**Hand-over note after the visit to the utilities' purchasing group**

Eight water and heat utilities refurbish electronic meters by hand and can't find the staff. They will tender jointly for a small table-mounted four-axis SCARA robot arm to load, glue and press meter parts. With our catalogue sales, plan on 400 a year. Price carries most of the score, so the arm without its controller should cost us under 3,500 euros to make.

**Work**
- Reach 450 mm, 6 kg including gripper, 100 N downward press.
- Serve 240 degrees round the column, and come in to 150 mm from its axis.
- Tool end from 120 mm above the mounting face to 50 mm below it; the robots stand on plinths.
- 6 m/s across, 1 m/s up and down, 2,000 degrees/s in roll.
- Return to a taught point within 0.03 mm.
- Two shifts a day beside wet test benches: IP54 to IEC 60529.

**Fit**
- Base within 220 mm across and 300 mm front to back, connectors included, cables not. Guard roof at 650 mm. At most 27 kg without cables.
- Plinths have four M10 threads, 172 mm across by 140 mm front to back, with a 6 mm dowel midway along each side.
- Existing grippers clamp on a 20 h7 shaft end, 25 mm free, with a 12 mm passage for their hose.
- Our separate controller supplies 230 V for motors of 1,100 W in all.
- Gripper services run from the base to the top of the forearm: 15 lines on D-sub sockets, two 6 mm air tubes and one 4 mm.

**Ownership**
- A power cut must not drop the load; staff must be able to free it by hand.
- Positions survive switching off.
- After an overrun at full speed, the utilities' fitters repair the arm on site with small spares.
- They adjust the drives with hand tools and nothing unplugged.

We turn, mill, weld, fold and laser-cut sheet, paint and assemble. Suppliers nearby forge, cast, extrude, mould plastics and rubber, cut gears, plate metal and make circuit boards.

## Design

**Reach, fold and speed**

I split the 450 mm into links of 200 and 250 mm. To come within 150 mm of the column the elbow must fold 143 degrees; I give it 150, which brings the tool to 126 mm. The shoulder turns 132 degrees each way, 264 in all.

At 460 degrees/s in the shoulder and 690 in the elbow, the straight arm's tip does 8.03 x 0.45 + 12.04 x 0.25 = 6.6 m/s.

Repeatability settles the reducers. A planetary gear with 3 arc minutes of play would let the tip wander 0.39 mm at 450 mm. Strain wave gears have practically none, and their crossed roller bearing carries the next link without another bearing. At 50 to 1 the motors turn at 3,830 and 5,750 rpm; at 100 to 1 the elbow motor would need 11,500.

The same 400 W motor drives both joints, which helps the price. It gives 1.27 N m, so 63 N m before losses; I count on 47 at the shoulder. The elbow's smaller reducer limits me to 33 rated. Short peaks are 127 and 73 N m. I estimate that the loaded arm carries 76 J about the shoulder and 44 J about the elbow at full speed, so 2.4 and 0.6 kg m2. The peaks then reach full speed in about 0.15 and 0.10 s. Pressing with 100 N puts 25 N m on the elbow bearing, which takes 187. The shoulder carries about 60 N m of dead weight on a larger one.

Should the elbow motor sit in the base, with a belt along the inner arm? It weighs 1.3 kg, and 1.3 x 0.2² = 0.05 kg m2 is 2 % of what the shoulder turns. That doesn't pay for a springy belt, so the motor rides on the elbow axis.

**One shaft that lifts and rolls**

A separate lift screw beside a splined shaft needs a carriage, a guide and a swivel bearing at the arm's tip. I buy a ball screw spline instead: a hollow 20 mm quill, 437 long, with a screw nut and a spline nut. It travels 200 mm, from 137 above the mounting face to 63 below. Its bore is 14 mm.

- **Lift.** The lead is 20 mm, so 1.1 m/s is 55 turns a second; through a 30 to 20 tooth belt the 200 W motor does 4,950 rpm. It pushes 0.64 x 1.5 x 2π / 0.020 = 300 N before losses, 250 counted. The press needs 100, and 6 kg with the quill weighs 66.
- **Roll.** A 100 W motor at 12.2 to 1 gives 2,360 degrees/s and 3.4 N m. The lift's 750 N peak twists the spline nut with 2.4 N m, which this holds. One belt stage from 18 teeth of 3 mm would need a 210 mm wheel, and the arm is 133 wide. So there are two stages, 18 to 80 and 16 to 44.
- **Holding.** If either nut is free, the load screws the quill down, so both motors get brakes. The load's 0.21 N m at the nuts is 0.14 at the lift brake, which holds 1 N m. A button on the arm opens both.

The two nuts must stand in line, yet they sit on different faces of the casting. The upper nut's plate therefore floats 0.5 mm on its screws until the quill has been stroked through its travel by hand.

**Castings for 400 a year**

Milling the inner arm from solid would start with nearly 6 kg of aluminium. Dies for three housings are hard to earn back at 400 a year. So base, inner arm and outer arm are sand-cast in A356, heat-treated and milled where parts meet. They need draft, blends and even walls. The inner arm is 51 high with pockets 37 deep between its ribs; the outer arm is an open tray with 5 mm walls. The pad round the spline nut is heavy, so the mould has a chill there, and the first casting gets sectioned.

The cover has a turret, a ledge and a curved roof; one ABS moulding of 3 mm makes all of them. Flange, adapter, pulleys and well are turned. Motor plates are laser-cut and bored; brackets and closing plates are laser-cut sheet.

**Overruns**

The shoulder's urethane sleeve is 3 mm thick. Even crushed flat it would meet 76 J with 25 kN. It takes slow touches only; at speed a soft S355 pin of 16 mm bends about 5 mm, at 76 / 0.005 = 15 kN on average. The elbow has two 14 mm pins. Each stands in a deep socket, and one screw from the opposite face drives it out. The elbow's pins come out with the arm straight. The shoulder pin drops out below with the arm in place: it stands 90 mm from the axis, so its 28 mm foot begins at 90 - 14 = 76, outside the flange's 74 and the base's 74.3. At 87.5 the foot would overlap the flange by 0.5 mm, and the inner arm would first have to come off its reducer. The two base screws that the pin meets stand at 87 mm, since at 90 the blends of their bosses would run into the wall's. The quill's collars land on cushions.

**Water, and the way past the shoulder**

A bellows under the nose would still be some 40 mm long when closed, and the raised tool end would sink to 97 mm; the brief wants 120. An oiled felt ring and the nuts' own wipers seal the quill. The upper collar sinks into a well with a drain to the arm's underside. Thin plates lie on closed-cell foam, because solid rubber would bow them open between screws.

Nine leads and tubes go to the outer arm. Through the joints they would need hollow reducers, with each motor beside its axis on a belt. That costs too much, so they run in an outside conduit of 23 mm bore, 46 % full, to a swivel on the elbow axis. They are gripped at the base, pass the swivel loose and hang down to their ties in bows, which take up the elbow's twist. With the arm straight the conduit's crest is at 558 mm, below the raised quill's top at 574.

A cell in the base keeps the encoders' turn count; its cap opens from outside.

**Building and opening it**

The shoulder drive goes into the base from above, the electrics rack from below. The inner arm follows with the elbow drive in it, then the outer arm. Roll drive, nut plate, quill, lift drive and well are stacked from above. Then comes the harness, made on the bench, and the cover is threaded over its conduit.

For service, nine screws free the cover, which slides 150 mm up the conduit. The top panel stays on its bracket with every lead plugged in. Motor plates and bearing holder slide 2 mm each way on slots, and tension screws with hexagon heads set the belts from the side. The lift motor stands on three aluminium posts that pass about 3 W/K into the frame.

**Check against the brief**

- Reach 450 mm: met. 6 kg and the 100 N press: met on the forces above.
- Working field: met for the bare shaft, 264 degrees and in to 126 mm with the tool raised. Lowered at 150 mm, the shaft's collar passes the foot's corners with 9 mm to spare, but a gripper wider than 57 mm strikes them. My question to the utilities: must any wider gripper work that low and that close in?
- Tool end heights: met, 137 above and 63 below.
- Speeds: met, 6.6 m/s, 1.1 m/s and 2,360 degrees/s.
- Return within 0.03 mm: to be tested.
- IP54, and motor heat over two shifts: to be tested. Life at two shifts: not shown; the reducers need a life sum and the conduit's leads a flexing test.
- Base: met, 196 by 265 mm over the cable glands; a D-sub plug may stand out 64 mm. Height: 574 mm with the arm straight; to be tested with the shoulder at 132 degrees, where the conduit's foot and the elbow axis are 149 mm apart, not 325, and I expect its arch at about 600 mm. Mass: met, 24 kg.
- Supply: met, 400 + 400 + 200 + 100 = 1,100 W at 230 V.
- Plinth: met, holes 172 by 140 mm apart with 6 mm dowels midway. Tool end: met, 30 mm of shaft are free for the 25 asked, and the bore is 14 for 12. Gripper services: met, 15 lines, two 6 mm tubes and one of 4 mm.
- Load held in a power cut, positions kept: met. Freed by hand: met only if our controller gets a 24 V battery of 1.2 Ah; without it the release button would be dead in a power cut. The battery feeds the button's line and not the brakes' own output, so the load stays held until somebody presses. Both brakes take 12 W, so 0.5 A, and the battery lasts over an hour.
- Repair after an overrun: to be tested, since the pins' forces are estimates. An elbow hit puts some 170 N m on the bearing that takes 187, and the rotor's jolt through the reducer isn't counted. Both must be worked out before release, and the pin made softer if they are too much: a reducer is no small spare. All three pins can be changed with the arm in place.
- Drives adjusted with hand tools: met. Nothing unplugged: met for the robot's own leads; a gripper's leads from the top panel to the quill need 150 mm of slack.
- 3,500 euros: not costed. Before we tender, it takes a priced parts list, with quotes for motors, reducers and ball screw spline. Sand castings, the shared motor and the outside conduit serve it.

Weak spots that remain: the lowered quill is slender. The elbow's peak torque accelerates 6 kg sideways at 73 / 0.6 x 0.25 = 30 m/s2. That puts 180 N on a 250 mm overhang and bends a plain tube of its size 0.8 mm, and the grooved quill more, so it must settle before it places a part. That time is still to be worked out, and the acceleration limited to suit. The conduit bars some poses: with the shoulder fully back, the elbow can fold the same way to only about 100 degrees before the forearm meets it. The field asked for doesn't need those poses, but the model's joints still allow them, so the controller must bar them. The cover stays threaded on the conduit. After a reducer is refitted, the joint's zero must be set again with a gauge pin.

design.py (build123d, millimetres) builds the pieces and their assembly, and ends with product, the parts list, where each made piece names the folder of its shop programs. Its other words: bodies: what moves as one, the first standing still; joins: how the copies of a body hold; joints: a tree, each at 0 in the pose drawn; couples: gears, screws, belts and cables; cables: drawn only; order: each copy with the way it comes from, and how far; show: about six seconds of the product at work; stands: false if it is held, hung or bolted down; mounted: what a wall, door or bench holds; slack: loose by nature, but captive; in_place: wound, tied or threaded where it sits; yearly: how many are made in a year; spec: the ratings, loads, sizes and flows of such a product; aside: pushed off its place meanwhile; drives: what moves each axis; tools: tool points with their payload; unit: two parts of one bought reducer or screw. Part 1 of 5:

FILE: design.py
"""Four-axis SCARA robot, 450 mm reach, 6 kg. The origin lies on the shoulder axis, in the mounting face."""
import functools
import math
from collections import namedtuple
from itertools import accumulate

from build123d import *


def tan(angle):
    return math.tan(math.radians(angle))


def polar(r, angle, centre=(0, 0)):
    return centre[0] + r * math.cos(math.radians(angle)), centre[1] + r * math.sin(math.radians(angle))


def bolt_circle(pcd, count, start=0, centre=(0, 0)):
    return [polar(pcd / 2, start + 360 * k / count, centre) for k in range(count)]


def both(*points):
    """Each point, and its twin across the middle plane."""
    return [(x, side * y) for x, y in points for side in (1, -1)]


def whole(half):
    """An outline from its half."""
    return half + [(x, -y) for x, y in half[::-1]]


def seen_from(origin, points):
    return [(x - origin[0], y - origin[1]) for x, y in points]


def bearing_to(a, b):
    return math.degrees(math.atan2(b[1] - a[1], b[0] - a[0]))


def centres(belt):
    """The distance between the two pulleys of an endless belt."""
    r1, r2 = (n * belt.pitch / (2 * math.pi) for n in (belt.driven, belt.driver))
    c = belt.teeth * belt.pitch / 3
    for _ in range(20):
        a = math.asin((r1 - r2) / c)
        c = (belt.teeth * belt.pitch - r1 * (math.pi + 2 * a) - r2 * (math.pi - 2 * a)) / (2 * math.cos(a))
    return c


# ================================================================ sizes
# ---- axes
INNER_L, OUTER_L = 200, 250                    # shoulder to elbow, elbow to quill
SHOULDER_RANGE, ELBOW_RANGE, STROKE, ROLL_RANGE = 132, 150, 200, 360
OVERRUN = 1                                    # degrees from the end of a range to its stop
# Zero: a gauge pin through the inner arm finds the flange with the shoulder at 0, and the outer arm with the elbow at 90.
# Roll is 0 with the quill's flat square to the nose housing's, lift with a 42 mm gauge from the tool end to that housing
ZERO_PIN, SHOULDER_ZERO, ELBOW_ZERO, ZERO_DEPTH = 6, (-66, 0), 55, 4

# ---- shop standards
LEAD_IN = 0.5                                  # chamfer on bores, spigots and shaft ends
FIT = 0.02                                     # a spigot is this much under its H7 bore
CLEAR = {3: 3.4, 4: 4.5, 5: 5.5, 6: 6.6, 8: 9}
COUNTERBORE = {3: 6.5, 4: 8, 5: 10, 6: 11, 8: 14}
PIPE = 9.73                                    # G1/8, ISO 228
PITCH = {3: 0.5, 4: 0.7, 5: 0.8, 6: 1, 8: 1.25, 10: 1.5, 12: 1, 16: 1, 20: 1.5, 32: 1.5, PIPE: 0.907}
CORE = {3: 2.5, 4: 3.3, 5: 4.2, 6: 5, 8: 6.8, 10: 8.5, PIPE: 8.8}
RUN_OUT = 1.6                                  # pitches of drilled hole under a blind thread
SINK = 2.24                                    # ISO 10642: head diameter over thread diameter
GASKET_T, GASKET_GAP = 1.5, 1                  # foam gaskets of the plates, the top panel and the well, as cut and as squeezed
FOAM_T, FOAM_GAP = 2, 1.3                      # the cover's foam gaskets, likewise
CORD, CORD_DEPTH, CORD_WIDTH = 1.5, 1.15, 2    # face O-rings and their grooves
SHEET = 2                                      # cable plate and board shelf
STANDOFF_HOLE, CLINCH_HOLE = {3: 4.2, 4: 7.1}, 5.4     # self-clinching standoffs, and M4 nuts

# ---- servo motors and strain wave reducers
Motor = namedtuple("Motor", "frame length flange corner waist pilot pilot_h pcd screw shaft shaft_l brake", defaults=[0])
MAIN_MOTOR = Motor(60, 92, 8, 79, 59, 50, 3, 70, 5, 14, 30)       # 400 W: shoulder and elbow
LIFT_MOTOR = Motor(60, 70, 8, 79, 59, 50, 3, 70, 5, 11, 41)       # 200 W
ROLL_MOTOR = Motor(40, 103, 5, 54, 38, 30, 2.5, 46, 4, 8, 25, 28) # 100 W, with a holding brake
ENCODER_L, SHAFT_STEP = 20, 0.5                                   # a pulley seats on a shoulder so far above the pilot
PILOT_CORD, PILOT_RECESS, PILOT_EDGE = 1, (52.7, 0.75), 0.2       # O-ring round a motor's pilot; its recess in the flange, across and deep
MOTOR_KEY, MOTOR_KEY_Z = (5, 16, 3), 20                           # DIN 6885 key: width, length, depth in the shaft
SOCKET_H, SOCKET_Y, PLUG_H, PLUG_L = 5, 7, 9, 18                  # motor sockets and their angled plugs
POWER_PLUG_W, ENCODER_PLUG_W = 13, 11
Reducer = namedtuple("Reducer", "spline_d spline_w teeth_d spline_pcd outer_d outer_pcd height screw relief inner_seal outer_seal")
SHOULDER_GEAR = Reducer(85, 10, 63.5, 77, 110, 102, 34, 4, 90, 67, 93)      # size 25
ELBOW_GEAR = Reducer(70, 8, 51, 62, 90, 84, 28.5, 3, 74, 54, 76)            # size 20
RATIO, SPLINE_SCREWS, OUTPUT_SCREWS, HAT_T = 50, 16, 12, 3
MOTOR_TO_GEAR, GEAR_PILOT, MOTOR_TAP = 13, 2, 9.2                 # motor face to circular spline; depth of its pilot
WAVE_HUB_D, WAVE_HUB_TOP, WAVE_SPACER_D, WAVE_SPACER_L = 26, 17.3, 19, 7
END_WASHER_D, END_WASHER_T = 18, 2.5

# ---- base
BASE_H, BASE_R, BASE_REAR, BASE_DRAFT = 158, 74, 154, 1
BASE_CORNER, BASE_EDGE, BASE_BLEND = 6, 2, 4
BASE_TAPER = 1.2                               # degrees by which the flanks close in toward the rear
FOOT_T, FOOT_FRONT, FOOT_REAR, FOOT_CORNER = 12, -78, 158, 10
FOOT_W = 196
FOOT_HOLES, FOOT_HOLE_D = both((-30, 86), (110, 86)), 12
FOOT_SPOT_D, FOOT_SPOT = 22, 1.5               # for washers ISO 7089 M10
FOOT_DOWELS, FOOT_DOWEL_D = both((40, 86)), 6                     # H7
ROOM_R, ROOM_REAR, ROOM_CORNER, ROOM_BLEND, DECK_T = 65, 144, 24, 3, 18
DECK_Z, DECK_BORE, DECK_SEAL = BASE_H - DECK_T, 100, 108
WINDOW_W, WINDOW_Z, WINDOW_CORNER = 100, (14, 136), 8             # milled, and 2 mm clear of every nut on the rear plate
EARTH_LUG, LUG_X, LUG_W, LUG_TAP = (43, 38), (124, 139), 12, 10   # cast on the wall behind the window; its milled face stays bare
BOTTOM_T, BOTTOM_R, BOTTOM_REAR, BOTTOM_CORNER, BOTTOM_Z = 3, 75, 149.5, 9, 0.5
BOTTOM_SEAT = BOTTOM_Z + BOTTOM_T + GASKET_GAP
BOTTOM_SCREWS, BOTTOM_TAP = both(polar(69.5, 150), (0, 69.5), (65, 69.5), (130, 69.5)), 8
PLATE_PLAY = 0.5                               # round a plate in its recess
CONDUIT_X, CONDUIT_THREAD = 125, 32
# The conduit stands on a plate that lies flush in the deck, over a window that the harness's plugs pass
CONDUIT_PLATE, CONDUIT_PLATE_T, CONDUIT_WINDOW = (50, 76, 5), 4, (40, 52, 8)      # length, width, corner
CONDUIT_SCREWS, CONDUIT_TAP = both((20, 33), (-20, 33)), 7.5
CONDUIT_SEAT_Z = BASE_H - CONDUIT_PLATE_T - GASKET_GAP

# ---- rear plate and cable plate: across, up
REAR_SEAT, REAR_T, REAR_W, REAR_Z, REAR_CORNER = 152.5, 3, 124, (2, 152), 7
REAR_FACE = REAR_SEAT + GASKET_GAP + REAR_T
REAR_SCREWS, REAR_TAP = [(side * 56, z) for z in (8, 79, 146) for side in (1, -1)], 7.5
REAR_AIR, REAR_SOCKET = [(-17, 121), (-37, 121), (-37, 96)], (25, 121)
BATTERY = (33, 96)                             # its cap opens from outside, with the encoders' supply on
GLAND_Z, GLAND_Y, GLAND_THREAD = 45, 22, 20
GLANDS = [(GLAND_Y, GLAND_Z), (-GLAND_Y, GLAND_Z)]                # power, signal
CABLE_PLATE, CABLE_WINDOW = (98, 58), (76, 32)
CABLE_SCREWS = [(side * 43, GLAND_Z + up * 23) for up in (-1, 1) for side in (1, -1)]
CABLE_FACE = REAR_FACE + GASKET_GAP + SHEET
REAR_STUDS, CABLE_STUD = [(-18, 82), (0, 96)], (0, 35)            # earth studs, flush on the outside
AIR_THREAD, AIR_OUT, AIR_IN, AIR_PLUG_TOP = 12, 8.5, 16, 25.5
AIR_PLUG_HEAD = (1.5, 8)                       # a blanking plug's head: over its stem's diameter, and long
DSUB_CUTOUT, DSUB_PITCH, DSUB_IN = (28.8, 11.4), 33.3, 10         # D-sub, shell size A, IEC 60807-3

# ---- shoulder flange and hard stop
FLANGE_D, FLANGE_T, FLANGE_SPIGOT, FLANGE_PCD = 148, 11, 4, 132
FLANGE_SCREWS, FLANGE_SINK, FLANGE_TAP = bolt_circle(FLANGE_PCD, 6, 30), 6.5, 13
FLANGE_DOWEL, FLANGE_DOWEL_D, FLANGE_DOWEL_DEPTH = (FLANGE_PCD / 2, 0), 5, 8
SHOULDER_MOTOR_Z = BASE_H - FLANGE_SPIGOT
SHOULDER_GEAR_Z = SHOULDER_MOTOR_Z + MOTOR_TO_GEAR
# A hard stop is a mild steel pin that stands free in a deep socket, on a stout foot. A slow touch ends in the urethane sleeve.
# A hit at speed bends the pin, which so limits the force; pin and sleeve are then renewed, and the pin's own screw drives it out.
Stop = namedtuple("Stop", "pin height foot free")                 # diameter, and height over the arm; the foot's diameter, and how deep it begins
STOP_SOCKET, STOP_TAP, STOP_ROOT, STOP_CROWN = 46, 13, 1, (6, 0.8)      # the crown's flat and fall keep a bent pin off the other link
# With 6 kg at full speed the arm brings 76 J. The pin yields at 12 kN, and has bent 5 mm at 16 kN:
# 160 MPa in its socket, and 280 MPa of shear in the M10 screw that it meets.
SHOULDER_STOP = Stop(16, 12.5, 28, 16)         # pin and foot
# The pin stands so far out that its foot drops past flange and base; the base's screws stand where their bosses keep clear of the wall
BUFFER_R, BUFFER_D, BASE_STOP_R = 90, 22, 87
STOP_HEAD_D = 16                               # head of an M10 cap screw
STOP_BOSS_D, STOP_BOSS_H, BASE_STOP_TAP = 18, 11, 22.5            # under the deck
SHOULDER_CONTACT = math.degrees(math.acos((BASE_STOP_R ** 2 + BUFFER_R ** 2 - (BUFFER_D + STOP_HEAD_D) ** 2 / 4) / (2 * BASE_STOP_R * BUFFER_R)))
BASE_STOPS = both(polar(BASE_STOP_R, 180 - SHOULDER_RANGE - OVERRUN - SHOULDER_CONTACT))

# ---- inner arm: radius at the shoulder and at the elbow
INNER_Z0, INNER_Z1, INNER_EDGE = 173, 224, 2
INNER_BELLY, INNER_CREASE, INNER_BACK = (59, 51), (64, 59), (57, 52)
CREASE_Z, CREASE_SLOPE = 205, 2.7              # height on the shoulder axis; it falls toward the elbow
ELBOW = (-INNER_L, 0)
RIB_POCKETS = [[(-112, 14), (-92, 24), (-92, 47), (-120, 46)], [(-83, 24), (-62, 15), (-46, 49), (-83, 47.5)]]
RIB_DEPTH, RIB_DRAFT, RIB_CORNER, RIB_BLEND = 37, 5, 7, 3
RELIEF_DEPTH = 4                               # room for the flexspline's diaphragm
CAP_D, CAP_T, CAP_BORE, CAP_SPIGOT, CAP_PCD, CAP_TAP = 70, 3, 48, 7, 59, 8      # grease caps
CAP_SEAL, CAP_CORD, CAP_GROOVE = 45, 2, 2.65
CAP_JACKS = bolt_circle(CAP_PCD, 2, 90)        # two M4 screws run in here push the cap out
# Two stop pins meet a flanged striker with a urethane sleeve. The outer arm brings 44 J. A pin yields at 9 kN, and has bent 4 mm at 12 kN:
# 150 MPa in its socket, and 170 N m on the reducer's bearing, which may take 22 kN and 187 N m.
ELBOW_STOP, FILLER_T = Stop(14, 4.5, 25, 19), 5                   # a foam ring keeps dirt out of the socket
ELBOW_STOP_R, ELBOW_BUFFER_R, ELBOW_BUFFER_D = 70, 71, 20
STRIKER_PIN, STRIKER_EDGE = 16, 0.3
STRIKER_D, STRIKER_T, STRIKER_SCREWS, STRIKER_TAP = 40, 4, both((0, 14.5)), 8      # let into the outer arm
ELBOW_CONTACT = math.degrees(math.acos((ELBOW_STOP_R ** 2 + ELBOW_BUFFER_R ** 2 - (ELBOW_STOP.pin + ELBOW_BUFFER_D) ** 2 / 4) / (2 * ELBOW_STOP_R * ELBOW_BUFFER_R)))
ELBOW_STOPS = both(polar(ELBOW_STOP_R, 180 - ELBOW_RANGE - OVERRUN - ELBOW_CONTACT, ELBOW))

# ---- elbow adapter
ADAPTER_Z, ADAPTER_D, ADAPTER_COLLAR = INNER_Z1 + 1, 100, 3.5
ADAPTER_BODY_D, ADAPTER_T, ADAPTER_PILOT, ADAPTER_PCD = 96.5, 10, 81, 89
ADAPTER_SCREWS = bolt_circle(ADAPTER_PCD, 12, 15)[1:-1]           # none under the harness bracket
ELBOW_GEAR_Z = ADAPTER_Z + GEAR_PILOT
ELBOW_MOTOR_Z = ELBOW_GEAR_Z + MOTOR_TO_GEAR
SHOULDER_SEAT, ELBOW_SEAT = SHOULDER_GEAR_Z + SHOULDER_GEAR.height, ELBOW_GEAR_Z - ELBOW_GEAR.height

# ---- outer arm; from here on x is measured from the elbow axis
QUILL = (-OUTER_L, 0)
FRAME_Z0, FRAME_Z1, FRAME_DRAFT = 229, 281, 2
NOSE_R, TAIL_X = 44, 54
TAIL_R, TAIL_Y, FLANK_R = 46, 16, 750          # corners and flanks in plan
FRAME_WALL, FRAME_BLEND, FLOOR_Z = 5, 3, 236
RING_D, RING_Z, RING_SEAT, RING_SPOT_D, RING_PLAY = 102, 244.5, 243, 9, 0.5     # boss round the elbow motor
PAD_D, PAD_TAP = 14, 13                        # bosses that carry the plates
STRIKER_BOSS_D, STRIKER_BOSS_Z = 48, 239.5
NOSE_D, NOSE_Z, NOSE_T, NOSE_FLAT, NOSE_BORE, NOSE_REACH = 80, 220, 16, 30, 47, 10
SKIRT_D, SKIRT_H = 51, 25                      # of the nose housing, round the spline nut and the collar's cushion
NOSE_SCREWS = both(polar(35.5, 60), polar(35.5, 120))
NOSE_TAP, NOSE_POCKET_W, NOSE_POCKET_H = 8.5, 9, 4.5
TAIL_SCREW_Y, FRAME_SCREW_Z, COVER_SCREW_Z, TAIL_SPOT = 10, (250, 274), (303, 403), 0.6
TAIL_PAD_X, TAIL_PAD_W = 44.3, 45

# ---- cover
COVER_Z0, COVER_Z1, COVER_WALL, COVER_DRAFT = FRAME_Z1 + FOAM_GAP, 433, 3, 1.5
ROOF_X, ROOF_R, ROOF_SLOPE = -88, 220, 33.5    # the roof is flat up to here, then curves into a slope
# edge of the roof: x, height and width of the facet, how full it is
FACET = [(-294, 5, 4, 0.3), (-275, 17, 7, 0.15), (-250, 28, 10, 0.1), (-220, 26, 11, 0.1), (-165, 16, 10, 0.12),
         (-115, 8, 7, 0.2), (-80, 6, 6, 0.3), (5, 6, 6, 0.33), (35, 10, 10, 0.35), (54, 14, 14, 0.35)]
# ledge round the tail: x, lower edge, height, step
LEDGE = [(-294, 300, 2, 0), (-80, 309, 2, 0), (-50, 311, 2, 0), (-25, 315, 3, 0.75), (0, 320, 4, 1.25), (30, 329, 5, 1.25), (54, 338, 6, 1.25)]
TURRET_D, TURRET_Z, TURRET_EDGE, TURRET_BLEND, TURRET_L = 64, 428, 2, 4, 105
TURRET_SCREWS, TURRET_TAP = bolt_circle(51, 3, 60), 7             # into the well
RIM_GASKET = (0.3, 4.7)                        # its edges, in from the outline

# ---- top panel: it stays on the harness bracket with all its leads when the cover is lifted
Tablet = namedtuple("Tablet", "xs width corners")
PANEL, PANEL_T, PANEL_Z = Tablet((-97, 28.5), 86, (8, 26)), 4, COVER_Z1
OPENING, ROOF_GASKET_W = Tablet((-91, 24.5), 64, (8, 22)), 3.5
PANEL_SCREWS = both((4, 37.5), (-88, 37.5))
ROOF_SCREWS, ROOF_SCREW_Z, ROOF_BOSS_D = both((-107, 30)), 431.8, 8
PANEL_AIR = [(-82, -10), (-55, -10), (-68, -22)]
PANEL_SOCKET, LAMP, BUTTON, BUTTON_THREAD = (-68, 8), (-78, 24), (-58, 24), 12

# ---- ball screw spline 20 x 20 with its two flanged rotary nuts
QUILL_D, QUILL_BORE, QUILL_L, QUILL_Z, LEAD = 20, 14, 437, 137, 20            # tool end 20 h7
SPLINE_GROOVES, SPLINE_GROOVE = 4, (3, 0.6)    # ball diameter, depth
SCREW_ROOT = 17.5                              # floor of the helical ball groove
TOOL_FLAT, TOOL_CONE = (10, 20, 1), 3          # from, to, depth; cone seat opposite
NUT_D, NUT_FLANGE_D, NUT_FLANGE_T, NUT_PCD, NUT_END_D, NUT_SCREWS = 48, 64, 6, 56, 40, 6
SPLINE_NUT, SCREW_NUT = (32, 27, 30), (21, 23, 31)     # below and above the flange's lower face; pulley bolt circle
COLLAR_D, COLLAR_H, COLLAR_SLIT, COLLAR_SCREW_R, COLLAR_SEAT = 40, 12, 1.6, 14.8, 4
COLLAR_Z = (167, 556.5)
QUILL_CLIP = (19, 1.2)                         # DIN 471 20 x 1.2: one places each collar and backs it, with 17 kN
COLLAR_RECESS = 29                             # in a collar's underside: it takes the lower circlip, or the neck of the wiper's cap
# The lower collar carries a urethane cushion of 90 Shore A, 2 mm short of the spline nut: 13 J at full speed take 3.3 mm and 8 kN
COLLAR_CUSHION = (35, 21, 7)

# ---- belt drives
Belt = namedtuple("Belt", "pitch teeth width driven driver z")
# High-torque belts with the HTD tooth. Peak pulls: lift 120 N, roll 286 N with 6.5 teeth in mesh, roll motor 95 N.
LIFT_BELT = Belt(5, 96, 15, 30, 20, 330.8)     # 5M-480
ROLL_BELT = Belt(5, 63, 15, 44, 16, 257.7)     # 5M-315
MOTOR_BELT = Belt(3, 100, 9, 80, 18, 273.2)    # 3M-300
# HTD form. Groove: depth, radius of floor and of tip. Belt: pitch line to land and to back; height, width and root radius of a tooth.
Groove, Tooth = namedtuple("Groove", "depth floor tip"), namedtuple("Tooth", "land back height width root")
GROOVE, FLARE = {3: Groove(1.28, 0.91, 0.3), 5: Groove(2.16, 1.56, 0.5)}, 7       # each flank opens by so many degrees
TOOTH = {3: Tooth(0.38, 0.8, 1.22, 1.78, 0.27), 5: Tooth(0.57, 1.2, 2.06, 3.05, 0.42)}
LIFT_Y, ROLL_Y = 24, -32
IDLER = (-OUTER_L + centres(ROLL_BELT), 0)
LIFT = (-OUTER_L + math.sqrt(centres(LIFT_BELT) ** 2 - LIFT_Y ** 2), LIFT_Y)
ROLL = (IDLER[0] + math.sqrt(centres(MOTOR_BELT) ** 2 - ROLL_Y ** 2), ROLL_Y)
PULLEY_HUB_D, PULLEY_PILOT, PULLEY_BORE, PULLEY_WEB, PULLEY_RECESS = 46, 2, 21, 12, 39
PULLEY_FACE, PULLEY_RIM, PULLEY_RIM_T = 17, 2, 1.5             # toothed width; lower flange over the teeth, its thickness
SMALL_RIM, SMALL_RIM_T, SMALL_PLAY, SHAFT_FLAT = 2.5, 1.2, 1.2, 0.5           # bought pulleys
WHEEL_Z, WHEEL_T, WHEEL_HOLES, WHEEL_HOLE_D = 267.5, 11.5, bolt_circle(48, 8, 22.5), 8
PINION_Z = 248
IDLER_D, IDLER_COLLAR_D, IDLER_SEAT_D, IDLER_TOP, IDLER_TAP = 10, 16, 12, 308, 11
IDLER_KEY, IDLER_KEY_Z, WHEEL_KEYWAY = (3, 25, 1.8), 264, 1.4
BEARING_D, BEARING_W, BEARING_Z, SPACER_L, SPACER_BORE = 28, 8, 283, 6, 23.5  # 6001
CLIP_Z = BEARING_Z + 2 * BEARING_W + SPACER_L
BORE_CLIP, SHAFT_CLIP, CLIP_PLAY = (29.4, 1.2), (11.5, 1), 0.1 # DIN 472 and 471: groove diameter, thickness

# ---- plates on the frame's bosses
PLATE_T, PLATE_CORNER, TRAVEL, JACK_L, EAR = 8, 6, 2, 16, 16   # a slot lets its plate slide TRAVEL each way
NUT_PLATE_T, NUT_PLATE_STOCK, NUT_PLATE_PADS = 12, 15, both((-223, 40), (-203, 44))
NUT_PLATE_HOLE = 6                             # for M5: the plate floats 0.5 each way until it is screwed down
NUT_PLATE = [(-288, 9), (-280, 25), (-266, 36), (-232, 43.5), (-195, 50.5)]       # half of its outline
SCREW_NUT_Z = FRAME_Z1 + NUT_PLATE_T
HOLDER_PADS, HOLDER_BOSS_D, HOLDER_H, HOLDER_LIP, HOLDER_FRONT, HOLDER_W = both((IDLER[0], 48)), 38, 28, 24, 10, 107
ROLL_PADS = [(-76, -53), (-139, -50), (-74, -24)]
ROLL_PLATE = [(-146.5, -57), (-60, -60), (-60, -46), (-66.5, -38), (-66.5, -17), (-86, -10), (-128, -10), (-146.5, -41)]
ROLL_MOTOR_Z = FRAME_Z1 + PLATE_T
LIFT_PADS, LIFT_POST = [(-31, 51), (-117, 50), (-56, -17)], 30
LIFT_POST_D = 16                               # stout and of aluminium: the three lead the motor's heat into the frame, 3 W/K
LIFT_POST_TAP, LIFT_STUD_L = 12, 20            # each is screwed down on a stud of its own, and stays tight while the plate slides
LIFT_POST_FLATS, LIFT_POST_FLAT_H = 14, 8      # for a spanner
GUARD_X, GUARD_Y, GUARD_W, GUARD_H = -144, 42, 26, 42             # stands between the lift belt and the lift motor's leads
GUARD_SCREWS, GUARD_TAP, TIE_Z, TIE_SPAN, TIE_SLOT = [(x, PLATE_T / 2) for x in (-9.5, 9.5)], 7, (14, 35), 10.6, (2.4, 4.8)
LIFT_PLATE = [(-126, 58), (-126, GUARD_Y), (-162, GUARD_Y), (-162, 28), (-107, 28), (-107, -9), (-66, -9), (-66, -26), (-45, -26), (-37, 0), (-37, 42), (-15, 42), (-15, 58)]
LIFT_MOTOR_Z, LIFT_BORE = FRAME_Z1 + LIFT_POST, 40
BRAKE_POST, BRAKE_PCD, BRAKE_D, BRAKE_FLANGE_D, BRAKE_H, BRAKE_SQUARE = 25, 62, 52, 70, 16, 14
BRAKE_POSTS = bolt_circle(BRAKE_PCD, 3)
BRAKE_Z = LIFT_MOTOR_Z + PLATE_T + BRAKE_POST

# ---- well: it stands on the nut plate, round the screw pulley; heights from its foot
# The upper collar ends its travel on the cushion: 13 J at full speed take 4 mm and 7 kN.
WELL_H = TURRET_Z - COVER_WALL - GASKET_GAP - SCREW_NUT_Z
WELL_FOOT, WELL_BODY, WELL_D, WELL_TOP = (79, 16), (60, 63), 48, (57, 10)         # diameters, with their heights
WELL_PILOT, WELL_SKIRT, WELL_BORE, WELL_FLOOR, WELL_HOLE = (64.2, 11), (54, 48), 43, 52, 21
WELL_SCREWS, WELL_WINDOW = both(polar(35.5, 72)), 53              # the window is open below, and lifts off the belt
WIPER_D, WIPER_T, WIPER_GAP = 30, 6, 5         # the felt, as cut and as squeezed
WIPER_CAP_D, WIPER_CAP_H, WIPER_CAP_SEAT, PRESS = 33, 6.5, 2.5, 0.05
WIPER_NECK_D, WIPER_NECK_H = 24, 9             # on the cap, round the quill
CUSHION_BORE, CUSHION_T, CUSHION_GAP = 35, 10, 12
# What falls into the well runs off through a tube to the frame's underside. The neck of the wiper's cap stands 6.5 above the floor, higher than the whole bore
# of the drain, which passes 0.28 l/min before the felt is wet. The frame's tray has an outlet of its own, behind a sintered plug.
DRAIN_Z, DRAIN_TAP, DRAIN_SPOT_D, DRAIN_SPOT, DRAIN_TUBE, DRAIN_BORE = WELL_FLOOR + 2.5, 9.5, 14, 1.5, 8, 6
DRAIN_OUTLETS = both((-186.5, -42))            # of the well, and of the tray
RUBBER_GRIP = 0.5                              # by so much a rubber ring is tight on its diameter

# ---- brackets and boards
HARNESS_T, HARNESS_BEND, HARNESS_W, HARNESS_FOOT = 4, 7.5, 44, 245
HARNESS_TOP, HARNESS_Z = Tablet((-113, 32.5), 94, (8, 30)), PANEL_Z - PANEL_T - GASKET_GAP
ARM_EARTH = (0, 394)
# The tie rail is a U on the harness bracket. Its long leg drops toward the motors' leads, its short one holds the trunk.
RAIL_Z, RAIL_H, RAIL_DROP, RAIL_SCREWS = 379, 14, 17, (-6, -16)
RAIL_Y, RAIL_END = (-35, 5.5), (-84, -8)       # the legs' far faces, and their ends
RAIL_TIES = {"elbow": -7, "roll": -76, "trunk": 0}
SHELF_Z, SHELF_L, SHELF_W, SHELF_LEG, SHELF_SCREWS = 342, 69, 70, (36, 28), [(10, 362), (-10, 362)]
RACK_X, RACK_T, RACK_W, RACK_H, RACK_FOOT, RACK_SCREWS = 59, 3, 110, 102, 32, [(78, 38), (78, -38), (84, 0)]
RACK_Z = BOTTOM_Z + BOTTOM_T
BOARD, BOARD_CORNER, BOARD_T, BOARD_POST, BOARD_HOLES, BOARD_HOLE_D = (56, 64), 2, 1.6, 8, both((24, 28), (-24, 28)), 3.2
ARM_BOARD, BASE_BOARD = (4, 0), (-21, GLAND_Z)
# JST XA latching sockets: place on the board, ways
ARM_SOCKETS = {"trunk": (-4, 0, 15), "elbow": (8, -14, 6), "lift": (-22, 13, 6), "roll": (-22, -13, 6), "panel": (8, 15, 4), "brake": (-13, 20, 2), "roll brake": (-13, -26, 2)}
BASE_SOCKETS = {"controller": (-1, 0, 15), "trunk": (11, 0, 15), "shoulder": (-19, 12, 6), "battery": (-19, -10, 2)}
XA_PITCH, XA_END, XA_DEPTH, XA_H, XA_PLUG_H = 2.5, 5, 6.4, 7, 11
CELL_D, CELL_L = 14.5, 50.5
POWER_BOX, POWER_SCREW_Z, EARTH_STUDS = (26, (-22, 46), 22), (-28, 52), [(46, 72), (46, 84)]      # heights of the box and its screws from the power gland, of the studs from the floor
STRAP_STUDS = both((83, 20))                   # in the rack's foot, for the earth straps of the base and the rear plate

# ---- conduit NW 23 and its fittings
CONDUIT_D, CONDUIT_BORE, CONDUIT_NUT_D = 28.5, 25, 45             # the bore is that of the fittings; the conduit's own is 23
STRAIGHT_H, SWIVEL_D, SWIVEL_H, BEND_D, BEND_R, BEND_ANGLE, BEND_NUT_L = 33, 48, 15, 34, 32, 45, 25

UP = (Align.CENTER, Align.CENTER, Align.MIN)
DOWN = (Align.CENTER, Align.CENTER, Align.MAX)
ORIGIN = [(0, 0)]


# ================================================================ features
def post(points, d, z0, z1, plane=Plane.XY, mode=Mode.ADD):
    with Locations(plane), Locations(*[(x, y, (z0 + z1) / 2) for x, y in points]):
        Cylinder(d / 2, abs(z1 - z0), mode=mode)


def bore(points, d, z0, z1, plane=Plane.XY):
    post(points, d, z0, z1, plane, Mode.SUBTRACT)


def tapped(points, d, z, depth, plane=Plane.XY):
    """Blind threads from the face at z, with the drilled hole under them; a negative depth runs down."""
    bore(points, d, z, z + depth, plane)
    bore(points, CORE[d], z, z + depth + math.copysign(RUN_OUT * PITCH[d], depth), plane)


def countersink(points, d, z, depth, plane=Plane.XY):
    """A 90 degree cone, d across in the face at z."""
    radii = (d / 2, d / 2 - abs(depth))
    with Locations(plane), Locations(*[(x, y, z + depth / 2) for x, y in points]):
        Cone(*(radii if depth > 0 else radii[::-1]), abs(depth), mode=Mode.SUBTRACT)


def sunk_hole(points, d, z, depth):
    bore(points, CLEAR[d], z, z + depth)
    countersink(points, SINK * d, z, math.copysign((SINK * d - CLEAR[d]) / 2, depth))


def seat(point, d, z, depth):
    """A bore with its lead-in."""
    bore([point], d, z, z + depth)
    countersink([point], d + 2 * LEAD_IN, z, math.copysign(LEAD_IN, depth))


def chamfered(corners):
    """The points (r, z) of a half section; a third number is the chamfer at that corner."""
    points = []
    for before, corner, after in zip(corners[-1:] + corners[:-1], corners, corners[1:] + corners[:1]):
        if len(corner) == 2:
            points.append(corner)
        else:
            for other in (before, after):
                part = corner[2] / math.dist(corner[:2], other[:2])
                points.append(tuple(a + (b - a) * part for a, b in zip(corner[:2], other)))
    return points


def half_section(corners):
    with BuildSketch(mode=Mode.PRIVATE) as half:
        Polygon(*chamfered(corners), align=None)
    return Plane.XZ * half.sketch


def turned(section):
    revolve(half_section(section), Axis.Z)


def outline(points, corner):
    """A polygon with rounded corners, facing up."""
    area = sum(a[0] * b[1] - a[1] * b[0] for a, b in zip(points, points[1:] + points[:1]))
    with BuildSketch(mode=Mode.PRIVATE) as plan:
        Polygon(*(points if area > 0 else points[::-1]), align=None)
        fillet(plan.vertices(), corner)
    return plan.sketch


def window(xs, width, corner):
    return outline([(xs[0], -width / 2), (xs[1], -width / 2), (xs[1], width / 2), (xs[0], width / 2)], corner)


def upright_window(width, zs, corner):
    return outline([(-width / 2, zs[0]), (width / 2, zs[0]), (width / 2, zs[1]), (-width / 2, zs[1])], corner)


def tablet(size, grow=0):
    """An oblong whose front and rear corners have radii of their own."""
    with BuildSketch(mode=Mode.PRIVATE) as plan:
        with Locations((sum(size.xs) / 2, 0)):
            Rectangle(size.xs[1] - size.xs[0] + 2 * grow, size.width + 2 * grow)
        for end, corner in zip((0, -1), size.corners):
            fillet(plan.vertices().group_by(Axis.X)[end], corner + grow)
    return plan.sketch


def layer(plan, z0, z1, mode=Mode.ADD, plane=Plane.XY, taper=0):
    """Extrudes a plan from z0 to z1; with taper it narrows toward z1."""
    extrude(plane.offset(z0) * plan, amount=abs(z1 - z0), dir=plane.z_dir * math.copysign(1, z1 - z0), taper=taper, mode=mode)


def seal_groove(inner, z, way):
    with BuildSketch(mode=Mode.PRIVATE) as plan:
        Circle(inner / 2 + CORD_WIDTH)
        Circle(inner / 2, mode=Mode.SUBTRACT)
    layer(plan.sketch, z, z + way * CORD_DEPTH, Mode.SUBTRACT)


def hexagon(across):
    with BuildSketch(mode=Mode.PRIVATE) as plan:
        RegularPolygon(across / 2, 6, major_radius=False)
    return plan.sketch


def block(xs, ys, zs, mode=Mode.ADD):
    with Locations(tuple(sum(span) / 2 for span in (xs, ys, zs))):
        Box(*(abs(b - a) for a, b in (xs, ys, zs)), mode=mode)


def across(width):
    return -width / 2, width / 2


def blend(table, x):
    """The values of a table at x, on a smooth curve through its rows that never overshoots them."""
    x = min(max(x, table[0][0]), table[-1][0])
    rates = [[(q - p) / (b[0] - a[0]) for p, q in zip(a, b)] for a, b in zip(table, table[1:])]
    slopes = [rates[0], *([2 * p * q / (p + q) if p * q > 0 else 0 for p, q in zip(a, b)] for a, b in zip(rates, rates[1:])), rates[-1]]
    k = max(i for i in range(len(table) - 1) if table[i][0] <= x)
    h = table[k + 1][0] - table[k][0]
    t = (x - table[k][0]) / h
    return [(1 + 2 * t) * (1 - t) ** 2 * a + t * (1 - t) ** 2 * h * p + t * t * (3 - 2 * t) * b + t * t * (t - 1) * h * q
            for a, b, p, q in zip(table[k], table[k + 1], slopes[k], slopes[k + 1])][1:]


# ================================================================ base
def base_plan(r, rear, corner, taper=0):
    """Round in front, square behind."""
    x, y = polar(r, 90 - taper)
    tail = y - (rear - x) * tan(taper)
    with BuildSketch(mode=Mode.PRIVATE) as plan:
        with BuildLine():
            ThreePointArc((x, y), (-r, 0), (x, -y))
            Polyline((x, -y), (rear, -tail), (rear, tail), (x, y))
        make_face()
        fillet(plan.vertices().group_by(Axis.X)[-1], corner)
    return plan.sketch


def oblong(size, grow=0):
    """Length, width and corner radius."""
    return window(across(size[0] + 2 * grow), size[1] + 2 * grow, size[2] + grow)


def on_conduit(points):
    return [(x + CONDUIT_X, y) for x, y in points]


@functools.cache
def base_skin():
    """The drafted column, blended into its foot."""
    lean = (BASE_H - FOOT_T) * tan(BASE_DRAFT)
    with BuildPart(mode=Mode.PRIVATE) as skin:
        layer(base_plan(BASE_R + lean, BASE_REAR + lean, BASE_CORNER + lean, BASE_TAPER), FOOT_T, BASE_H, taper=BASE_DRAFT)
        fillet(skin.edges().group_by(Axis.Z)[-1], BASE_EDGE)
        block(across(3 * FOOT_REAR), across(2 * FOOT_W), (0, FOOT_T))
        fillet(skin.faces().filter_by(Plane.XY).sort_by(Axis.Z)[1].inner_wires()[0].edges(), BASE_BLEND)
        with BuildPart(mode=Mode.INTERSECT):
            layer(window((FOOT_FRONT, FOOT_REAR), FOOT_W, FOOT_CORNER), 0, BASE_H + 1, taper=BASE_DRAFT)
    return skin.part


def base_window(stock=0):
    return upright_window(WINDOW_W - 2 * stock, (WINDOW_Z[0] + stock, WINDOW_Z[1] - stock), WINDOW_CORNER)


@functools.cache
def base_room(bottom=-1, stock=0):
    """With stock, as the core leaves it."""
    with BuildSketch(mode=Mode.PRIVATE) as lug:
        SlotCenterPoint((ROOM_R, EARTH_LUG[1]), EARTH_LUG, LUG_W)
    with BuildPart(mode=Mode.PRIVATE) as room:
        layer(base_plan(ROOM_R, ROOM_REAR, ROOM_CORNER), bottom, DECK_Z)
        with Locations(*[(x, y, DECK_Z) for x, y in BASE_STOPS]):
            Cone(STOP_BOSS_D / 2 - 0.5, STOP_BOSS_D / 2, STOP_BOSS_H, align=DOWN, mode=Mode.SUBTRACT)
        fillet(room.edges().group_by(Axis.Z)[-1], ROOM_BLEND)
        layer(lug.sketch, LUG_X[0], FOOT_REAR, Mode.SUBTRACT, Plane.YZ)
        fillet(room.edges(Select.NEW), ROOM_BLEND)
        layer(base_window(stock), LUG_X[1] + stock, FOOT_REAR + 5, plane=Plane.YZ)
    return room.part


BOTTOM_RECESS = (BOTTOM_R + PLATE_PLAY, BOTTOM_REAR + PLATE_PLAY, BOTTOM_CORNER + PLATE_PLAY)
REAR_RECESS = (REAR_W + 2 * PLATE_PLAY, (-2 * REAR_CORNER, REAR_Z[1] + PLATE_PLAY), REAR_CORNER + PLATE_PLAY)


def make_base():
    with BuildPart() as base:
        add(base_skin())
        add(base_room(), mode=Mode.SUBTRACT)
        # deck: seat of the shoulder flange, hard stops, conduit
        seat((0, 0), DECK_BORE, BASE_H, -DECK_T - 1)
        seal_groove(DECK_SEAL, BASE_H, -1)
        tapped(FLANGE_SCREWS, 6, BASE_H, -FLANGE_TAP)
        bore([FLANGE_DOWEL], FLANGE_DOWEL_D, BASE_H, BASE_H - FLANGE_DOWEL_DEPTH)
        tapped(BASE_STOPS, 10, BASE_H, -BASE_STOP_TAP)
        layer(Pos(CONDUIT_X, 0) * oblong(CONDUIT_PLATE, PLATE_PLAY), BASE_H, CONDUIT_SEAT_Z, Mode.SUBTRACT)
        layer(Pos(CONDUIT_X, 0) * oblong(CONDUIT_WINDOW), CONDUIT_SEAT_Z, WINDOW_Z[1] - 1, Mode.SUBTRACT)
        tapped(on_conduit(CONDUIT_SCREWS), 4, CONDUIT_SEAT_Z, -CONDUIT_TAP)
        # foot
        bore(FOOT_HOLES, FOOT_HOLE_D, 0, FOOT_T)
        bore(FOOT_HOLES, FOOT_SPOT_D, FOOT_T - FOOT_SPOT, FOOT_T + BASE_BLEND)
        bore(FOOT_DOWELS, FOOT_DOWEL_D, 0, FOOT_T)
        layer(base_plan(*BOTTOM_RECESS), 0, BOTTOM_SEAT, Mode.SUBTRACT)
        tapped(BOTTOM_SCREWS, 3, BOTTOM_SEAT, BOTTOM_TAP)
        # rear
        layer(upright_window(*REAR_RECESS), REAR_SEAT, FOOT_REAR + 1, Mode.SUBTRACT, Plane.YZ)
        tapped(REAR_SCREWS, 4, REAR_SEAT, -REAR_TAP, Plane.YZ)
        tapped([EARTH_LUG], 4, LUG_X[1], -LUG_TAP, Plane.YZ)
    return base.part


def make_bottom_plate():
    with BuildPart() as plate:
        layer(base_plan(BOTTOM_R, BOTTOM_REAR, BOTTOM_CORNER), 0, BOTTOM_T)
        sunk_hole(BOTTOM_SCREWS + RACK_SCREWS, 3, 0, BOTTOM_T)
    return plate.part


def make_bottom_gasket():
    with BuildPart() as gasket:
        layer(base_plan(BOTTOM_R, BOTTOM_REAR, BOTTOM_CORNER), 0, GASKET_T)
        layer(base_plan(ROOM_R - 0.5, ROOM_REAR, ROOM_CORNER), 0, GASKET_T, Mode.SUBTRACT)
        bore(BOTTOM_SCREWS, CLEAR[3], 0, GASKET_T)
    return gasket.part


def make_conduit_plate():
    with BuildPart() as plate:
        layer(oblong(CONDUIT_PLATE), 0, CONDUIT_PLATE_T)
        bore(ORIGIN, CONDUIT_THREAD + 0.4, 0, CONDUIT_PLATE_T)
        bore(CONDUIT_SCREWS, CLEAR[4], 0, CONDUIT_PLATE_T)
    return plate.part


def make_conduit_gasket():
    with BuildPart() as gasket:
        layer(oblong(CONDUIT_PLATE), 0, GASKET_T)
        layer(oblong(CONDUIT_WINDOW), 0, GASKET_T, Mode.SUBTRACT)
        bore(CONDUIT_SCREWS, CLEAR[4], 0, GASKET_T)
    return gasket.part


def dsub_screws(point):
    return [(point[0] + side * DSUB_PITCH / 2, point[1]) for side in (1, -1)]


def dsub_cutout(point, t):
    layer(Pos(*point) * window(across(DSUB_CUTOUT[0]), DSUB_CUTOUT[1], 1), 0, t, Mode.SUBTRACT)
    bore(dsub_screws(point), 3, 0, t)


def round_gland(size, corner):
    return upright_window(size[0], (GLAND_Z - size[1] / 2, GLAND_Z + size[1] / 2), corner)


def make_rear_plate():
    with BuildPart() as plate:
        layer(upright_window(REAR_W, REAR_Z, REAR_CORNER), 0, REAR_T)
        layer(round_gland(CABLE_WINDOW, 8), 0, REAR_T, Mode.SUBTRACT)
        bore(REAR_SCREWS, CLEAR[4], 0, REAR_T)
        bore(CABLE_SCREWS, CLINCH_HOLE, 0, REAR_T)
        bore(REAR_STUDS, 4, 0, REAR_T)
        bore(REAR_AIR, AIR_THREAD + 0.4, 0, REAR_T)
        bore([BATTERY], GLAND_THREAD + 0.4, 0, REAR_T)
        dsub_cutout(REAR_SOCKET, REAR_T)
    return plate.part


def make_rear_gasket():
    with BuildPart() as gasket:
        layer(upright_window(REAR_W, REAR_Z, REAR_CORNER), 0, GASKET_T)
        layer(base_window(), 0, GASKET_T, Mode.SUBTRACT)
        bore(REAR_SCREWS, CLEAR[4], 0, GASKET_T)
    return gasket.part


def make_cable_plate():
    with BuildPart() as plate:
        layer(round_gland(CABLE_PLATE, 5), 0, SHEET)
        bore(CABLE_SCREWS, CLEAR[4], 0, SHEET)
        bore(GLANDS, GLAND_THREAD + 0.4, 0, SHEET)
        bore([CABLE_STUD], 4, 0, SHEET)
    return plate.part


def make_cable_gasket():
    with BuildPart() as gasket:
        layer(round_gland(CABLE_PLATE, 5), 0, GASKET_T)
        layer(round_gland(CABLE_WINDOW, 8), 0, GASKET_T, Mode.SUBTRACT)
        bore(CABLE_SCREWS, CLEAR[4], 0, GASKET_T)
    return gasket.part


def angle_sheet(t, bend, foot, upright, width):
    """A sheet bent once: its foot lies along +x, its upright along +z, the outer corner on the y axis."""
    with BuildSketch(mode=Mode.PRIVATE) as side:
        Polygon((0, 0), (foot, 0), (foot, t), (t, t), (t, upright), (0, upright), align=None)
        fillet(side.vertices().sort_by_distance((t, t, 0))[0], bend)
        fillet(side.vertices().sort_by_distance((0, 0, 0))[0], bend + t)
    layer(side.sketch, -width / 2, width / 2, plane=Plane.XZ)


BASE_BOARD_POSTS = [(BASE_BOARD[0] + y, BASE_BOARD[1] + z) for y, z in BOARD_HOLES]
POWER_SCREWS = [(GLAND_Y, GLAND_Z + z) for z in POWER_SCREW_Z]


def make_electrics_rack():
    """Stands on the bottom plate and faces the rear window."""
    with BuildPart() as rack:
        angle_sheet(RACK_T, RACK_T, RACK_FOOT, RACK_H, RACK_W)
        bore(seen_from((RACK_X, 0), RACK_SCREWS), 3, 0, RACK_T)
        bore(seen_from((RACK_X, 0), STRAP_STUDS), 4, 0, RACK_T)
        bore(seen_from((0, RACK_Z), BASE_BOARD_POSTS), STANDOFF_HOLE[3], 0, RACK_T, Plane.YZ)
        bore(seen_from((0, RACK_Z), POWER_SCREWS), 3, 0, RACK_T, Plane.YZ)
        bore(seen_from((0, RACK_Z), EARTH_STUDS), 4, 0, RACK_T, Plane.YZ)
    return rack.part


def make_board():
    with BuildPart() as board:
        layer(window(across(BOARD[0]), BOARD[1], BOARD_CORNER), 0, BOARD_T)
        bore(BOARD_HOLES, BOARD_HOLE_D, 0, BOARD_T)
    return board.part


def make_battery_board():
    """Feeds the four encoders from the cell, and passes their lines on."""
    return make_board()


def make_junction_board():
    """Shares out the encoder lines, and joins both brakes, the release button and the lamp."""
    return make_board()


# ================================================================ shoulder and elbow
def motor_screws(motor):
    return bolt_circle(motor.pcd, 4, 45)


def spline_screws(gear):
    return bolt_circle(gear.spline_pcd, SPLINE_SCREWS, 180 / SPLINE_SCREWS)


def output_screws(gear, axis=(0, 0)):
    return bolt_circle(gear.outer_pcd, OUTPUT_SCREWS, 0, axis)


def drive_holes(gear, motor_z, way):
    """Holes of a flange with the motor on its face at motor_z, and the circular spline on the other."""
    screws = spline_screws(gear)
    bore(screws, CLEAR[gear.screw], motor_z, motor_z + way * MOTOR_TO_GEAR)
    bore(screws, COUNTERBORE[gear.screw], motor_z, motor_z + way * (gear.screw + 0.5))
    tapped(motor_screws(MAIN_MOTOR), MAIN_MOTOR.screw, motor_z, way * MOTOR_TAP)


def pilot_mouth(motor_z, way):
    """The corners of the O-ring's recess, from the pilot bore out to the motor's face."""
    floor = motor_z + way * PILOT_RECESS[1]
    return [(MAIN_MOTOR.pilot / 2, floor, PILOT_EDGE), (PILOT_RECESS[0] / 2, floor), (PILOT_RECESS[0] / 2, motor_z)]


FLANGE_SECTION = [*pilot_mouth(-FLANGE_SPIGOT, 1), ((DECK_BORE - FIT) / 2, -FLANGE_SPIGOT, LEAD_IN), ((DECK_BORE - FIT) / 2, 0),
                  (FLANGE_D / 2, 0, LEAD_IN), (FLANGE_D / 2, FLANGE_T, LEAD_IN), (SHOULDER_GEAR.spline_d / 2, FLANGE_T, LEAD_IN),
                  (SHOULDER_GEAR.spline_d / 2, FLANGE_T - GEAR_PILOT), (MAIN_MOTOR.pilot / 2, FLANGE_T - GEAR_PILOT, LEAD_IN)]


def make_shoulder_flange():
    with BuildPart() as flange:
        turned(FLANGE_SECTION)
        drive_holes(SHOULDER_GEAR, -FLANGE_SPIGOT, 1)
        bore(FLANGE_SCREWS, CLEAR[6], 0, FLANGE_T)
        bore(FLANGE_SCREWS, COUNTERBORE[6], FLANGE_T - FLANGE_SINK, FLANGE_T)
        bore([FLANGE_DOWEL], FLANGE_DOWEL_D + FIT, 0, FLANGE_T)
        bore([SHOULDER_ZERO], ZERO_PIN, 0, FLANGE_T)
    return flange.part


ADAPTER_H = GEAR_PILOT + MOTOR_TO_GEAR
ADAPTER_SECTION = [(MAIN_MOTOR.pilot / 2, GEAR_PILOT, LEAD_IN), (ELBOW_GEAR.spline_d / 2, GEAR_PILOT), (ELBOW_GEAR.spline_d / 2, 0, LEAD_IN),
                   (ADAPTER_D / 2, 0, LEAD_IN), (ADAPTER_D / 2, ADAPTER_COLLAR), (ADAPTER_BODY_D / 2, ADAPTER_COLLAR), (ADAPTER_BODY_D / 2, ADAPTER_T, LEAD_IN),
                   ((ADAPTER_PILOT - FIT) / 2, ADAPTER_T), ((ADAPTER_PILOT - FIT) / 2, ADAPTER_H, LEAD_IN), *pilot_mouth(ADAPTER_H, -1)[::-1]]

def make_elbow_adapter():
    with BuildPart() as adapter:
        turned(ADAPTER_SECTION)
        drive_holes(ELBOW_GEAR, ADAPTER_H, -1)
        bore(ADAPTER_SCREWS, 4, 0, ADAPTER_T)
    return adapter.part


WAVE_SPACER_SECTION = [(MAIN_MOTOR.shaft / 2, 0, 0.3), (WAVE_SPACER_D / 2, 0, 1), (WAVE_SPACER_D / 2, WAVE_SPACER_L, 1), (MAIN_MOTOR.shaft / 2, WAVE_SPACER_L, 0.3)]


def make_wave_spacer():
    """Between the shoulder of the motor's shaft and the wave generator."""
    with BuildPart() as spacer:
        turned(WAVE_SPACER_SECTION)
    return spacer.part


END_WASHER_SECTION = [(CLEAR[5] / 2, 0), (END_WASHER_D / 2, 0), (END_WASHER_D / 2, END_WASHER_T, LEAD_IN), (CLEAR[5] / 2, END_WASHER_T)]


def make_end_washer():
    with BuildPart() as washer:
        turned(END_WASHER_SECTION)
    return washer.part


def stop_section(stop):
    """The origin lies in the mouth of its socket."""
    foot, pin = (stop.foot - FIT) / 2, (stop.pin - FIT) / 2
    return [(0, -STOP_SOCKET), (foot, -STOP_SOCKET, LEAD_IN), (foot, -stop.free, LEAD_IN), (pin, -stop.free, STOP_ROOT),
            (pin, stop.height - STOP_CROWN[1]), (STOP_CROWN[0] / 2, stop.height), (0, stop.height)]


def stop_pin(stop):
    with BuildPart() as pin:
        turned(stop_section(stop))
        tapped(ORIGIN, 5, -STOP_SOCKET, STOP_TAP)
    return pin.part


def make_shoulder_stop():
    return stop_pin(SHOULDER_STOP)


def make_elbow_stop():
    return stop_pin(ELBOW_STOP)


def make_stop_filler():
    return flat_ring(ELBOW_STOP.foot + RUBBER_GRIP, ELBOW_STOP.pin - RUBBER_GRIP, FILLER_T)


STRIKER_SECTION = [(0, -STRIKER_T), ((STRIKER_D - FIT) / 2, -STRIKER_T, LEAD_IN), ((STRIKER_D - FIT) / 2, 0), ((STRIKER_PIN - FIT) / 2, 0),
                   ((STRIKER_PIN - FIT) / 2, ELBOW_STOP.height, STRIKER_EDGE), (0, ELBOW_STOP.height)]


def make_elbow_striker():
    with BuildPart() as striker:
        turned(STRIKER_SECTION)
        sunk_hole(STRIKER_SCREWS, 4, 0, -STRIKER_T)
    return striker.part


def make_shoulder_buffer():
    return flat_ring(BUFFER_D, SHOULDER_STOP.pin, SHOULDER_STOP.height)


def make_elbow_buffer():
    return flat_ring(ELBOW_BUFFER_D, STRIKER_PIN, ELBOW_STOP.height)


# ================================================================ inner arm
def inner_ring(radii, height):
    """The outline round both ends, at the height that a function of x gives."""
    r1, r2 = radii
    a = math.degrees(math.acos((r2 - r1) / INNER_L))
    p = [(*q, height(q[0])) for q in (polar(r1, a), polar(r1, 0), polar(r1, -a), polar(r2, -a, ELBOW), polar(r2, 180, ELBOW), polar(r2, a, ELBOW))]
    return Wire([Edge.make_three_point_arc(*p[:3]), Edge.make_line(p[2], p[3]), Edge.make_three_point_arc(*p[3:]), Edge.make_line(p[5], p[0])])


@functools.cache
def inner_skin():
    """Widest at the slanted crease, where the mould parts."""
    with BuildPart(mode=Mode.PRIVATE) as arm:
        add(Solid.make_loft([inner_ring(INNER_BELLY, lambda x: INNER_Z0), inner_ring(INNER_CREASE, lambda x: CREASE_Z + x * tan(CREASE_SLOPE)),
                             inner_ring(INNER_BACK, lambda x: INNER_Z1)], ruled=True))
        fillet(arm.edges().group_by(Axis.Z)[0] + arm.edges().group_by(Axis.Z)[-1], INNER_EDGE)
    return arm.part


def rib_pockets():
    """The cored hollows between the ribs of the underside."""
    with BuildPart(mode=Mode.PRIVATE) as pockets:
        for corners in RIB_POCKETS:
            layer(outline(corners, RIB_CORNER), INNER_Z0, INNER_Z0 + RIB_DEPTH, taper=RIB_DRAFT)
        fillet(pockets.edges().group_by(Axis.Z)[-1], RIB_BLEND)
        mirror(about=Plane.XZ)
    return pockets.part


# each end of the arm: axis, reducer, face with the pocket, seat, face with the cap
INNER_ENDS = [((0, 0), SHOULDER_GEAR, INNER_Z0, SHOULDER_SEAT, INNER_Z1), (ELBOW, ELBOW_GEAR, INNER_Z1, ELBOW_SEAT, INNER_Z0)]
# sockets of the stops: places, diameter, face with the mouth, face with the screw
STOP_SOCKETS = [([(-BUFFER_R, 0)], SHOULDER_STOP.foot, INNER_Z0, INNER_Z1), (ELBOW_STOPS, ELBOW_STOP.foot, INNER_Z1, INNER_Z0)]
ZERO_HOLES = [SHOULDER_ZERO, (ELBOW_ZERO - INNER_L, 0)]


def make_inner_arm():
    with BuildPart() as arm:
        add(inner_skin())
        add(rib_pockets(), mode=Mode.SUBTRACT)
        for axis, gear, mouth, floor, back in INNER_ENDS:
            way = math.copysign(1, back - mouth)
            seat(axis, gear.outer_d, mouth, floor - mouth)
            bore([axis], gear.relief, floor, floor + way * RELIEF_DEPTH)
            screws = output_screws(gear, axis)
            bore(screws, CLEAR[gear.screw], floor, back)
            bore(screws, COUNTERBORE[gear.screw], back, back - way * (gear.screw + 0.5))
            bore([axis], CAP_D + 2 * PLATE_PLAY, back, back - way * CAP_T)
            seat(axis, CAP_BORE, back - way * CAP_T, floor - back + way * CAP_T)
            tapped(bolt_circle(CAP_PCD, 3, 0, axis), 3, back - way * CAP_T, -way * CAP_TAP)
        for points, d, mouth, back in STOP_SOCKETS:
            for point in points:
                seat(point, d, mouth, math.copysign(STOP_SOCKET, back - mouth))
            sunk_hole(points, 5, back, mouth - back)
        bore(ZERO_HOLES, ZERO_PIN, INNER_Z0, INNER_Z1)
    return arm.part


CAP_GROOVE_Z = CAP_T + (CAP_SPIGOT - CAP_GROOVE) / 2
CAP_SECTION = [(0, 0), (CAP_D / 2, 0, LEAD_IN), (CAP_D / 2, CAP_T), (CAP_BORE / 2 - 0.05, CAP_T), (CAP_BORE / 2 - 0.05, CAP_T + CAP_SPIGOT, LEAD_IN), (0, CAP_T + CAP_SPIGOT)]


def make_grease_cap():
    with BuildPart() as cap:
        turned(CAP_SECTION)
        bore(ORIGIN, CAP_D, CAP_GROOVE_Z, CAP_GROOVE_Z + CAP_GROOVE)
        post(ORIGIN, CAP_SEAL, CAP_GROOVE_Z, CAP_GROOVE_Z + CAP_GROOVE)
        sunk_hole(bolt_circle(CAP_PCD, 3), 3, 0, CAP_T)
        bore(CAP_JACKS, 4, 0, CAP_T)
    return cap.part


# ================================================================ outer arm
def flank():
    """The three tangent arcs of one side, from the nose to the tail: centre, radius, angles."""
    nose, tail = Vector(*QUILL), Vector(TAIL_X - TAIL_R, TAIL_Y)
    a, b, d = FLANK_R - NOSE_R, FLANK_R - TAIL_R, (tail - nose).length
    centre = nose + (tail - nose).normalized().rotate(Axis.Z, -math.degrees(math.acos((a * a + d * d - b * b) / (2 * a * d)))) * a
    a1, a2 = (math.degrees(math.atan2(p.Y - centre.Y, p.X - centre.X)) for p in (nose, tail))
    return [(QUILL, NOSE_R, 180, a1), ((centre.X, centre.Y), FLANK_R, a1, a2), ((tail.X, tail.Y), TAIL_R, a2, 0)]


def arm_plan(inset):
    """The outer arm's outline at the seam, drawn in by inset."""
    nose, *sides = flank()
    with BuildSketch(mode=Mode.PRIVATE) as plan:
        with BuildLine():
            ThreePointArc(*[polar(NOSE_R - inset, a, QUILL) for a in (nose[3], 180, -nose[3])])
            for centre, r, start, end in sides:
                points = [polar(r - inset, a, centre) for a in (start, (start + end) / 2, end)]
                ThreePointArc(*points)
                ThreePointArc(*[(x, -y) for x, y in points])
            Line((TAIL_X - inset, TAIL_Y), (TAIL_X - inset, -TAIL_Y))
        make_face()
    return plan.sketch


def frame_tail(z):
    return TAIL_X - (FRAME_Z1 - z) * tan(FRAME_DRAFT)


# Bosses, each from its tapped hole to the wall or to its neighbour.
WALL_PADS = NUT_PLATE_PADS + HOLDER_PADS + ROLL_PADS[:2] + LIFT_PADS[:2]
PADS = [(p, (p[0], p[1] + math.copysign(12, p[1]))) for p in WALL_PADS] + [(ROLL_PADS[2], LIFT_PADS[2]), NUT_PLATE_PADS[::2], NUT_PLATE_PADS[1::2]]
PAD_HOLES = NUT_PLATE_PADS + HOLDER_PADS + ROLL_PADS + LIFT_PADS
STRIKER = (-ELBOW_BUFFER_R, 0)
STRIKER_HOLES = [(STRIKER[0] + x, y) for x, y in STRIKER_SCREWS]


def pad_plan(a, b):
    with BuildSketch(mode=Mode.PRIVATE) as plan:
        SlotCenterPoint(((a[0] + b[0]) / 2, (a[1] + b[1]) / 2), a, PAD_D + 2 * (FRAME_Z1 - FLOOR_Z) * tan(FRAME_DRAFT))
    return plan.sketch


@functools.cache
def frame_room():
    with BuildPart(mode=Mode.PRIVATE) as room:
        layer(arm_plan(FRAME_WALL), FRAME_Z1, FLOOR_Z, taper=FRAME_DRAFT)
        fillet(room.edges().group_by(Axis.Z)[0], FRAME_BLEND)
        for a, b in PADS:
            layer(pad_plan(a, b), FLOOR_Z, FRAME_Z1, Mode.SUBTRACT, taper=FRAME_DRAFT)
        with Locations((0, 0, FLOOR_Z)):
            Cone(RING_D / 2 + 2, RING_D / 2, RING_Z - FLOOR_Z, align=UP, mode=Mode.SUBTRACT)
        with Locations((*STRIKER, FLOOR_Z)):
            Cone(STRIKER_BOSS_D / 2 + 2, STRIKER_BOSS_D / 2, STRIKER_BOSS_Z - FLOOR_Z, align=UP, mode=Mode.SUBTRACT)
        layer(window((TAIL_PAD_X - 3, TAIL_X + 10), TAIL_PAD_W + 3, 4), FLOOR_Z, FRAME_Z1, Mode.SUBTRACT, taper=FRAME_DRAFT)
    return room.part


@functools.cache
def frame_skin():
    pad_z = FRAME_Z0 + 2
    with BuildSketch(mode=Mode.PRIVATE) as plan:
        SlotCenterPoint((-OUTER_L - NOSE_REACH / 2, 0), QUILL, NOSE_D + 2 * (pad_z - NOSE_Z) * tan(FRAME_DRAFT))
    # The pad under the nose runs out flush with the front.
    with BuildPart(mode=Mode.PRIVATE) as pad:
        layer(arm_plan(0), FRAME_Z1, NOSE_Z, taper=FRAME_DRAFT)
        layer(plan.sketch, pad_z, NOSE_Z, Mode.INTERSECT, taper=FRAME_DRAFT)
    with BuildPart(mode=Mode.PRIVATE) as skin:
        layer(arm_plan(0), FRAME_Z1, FRAME_Z0, taper=FRAME_DRAFT)
        fillet(skin.edges().group_by(Axis.Z)[0], 1)
        add(pad.part)
    return skin.part


NUT_SCREW_RING = bolt_circle(NUT_PCD, NUT_SCREWS, 30)
FRAME_SCREWS = [(side * TAIL_SCREW_Y, z) for z in FRAME_SCREW_Z for side in (1, -1)]
COVER_SCREWS = [(side * TAIL_SCREW_Y, z) for z in COVER_SCREW_Z for side in (1, -1)]


def on_quill(points):
    return [(x - OUTER_L, y) for x, y in points]
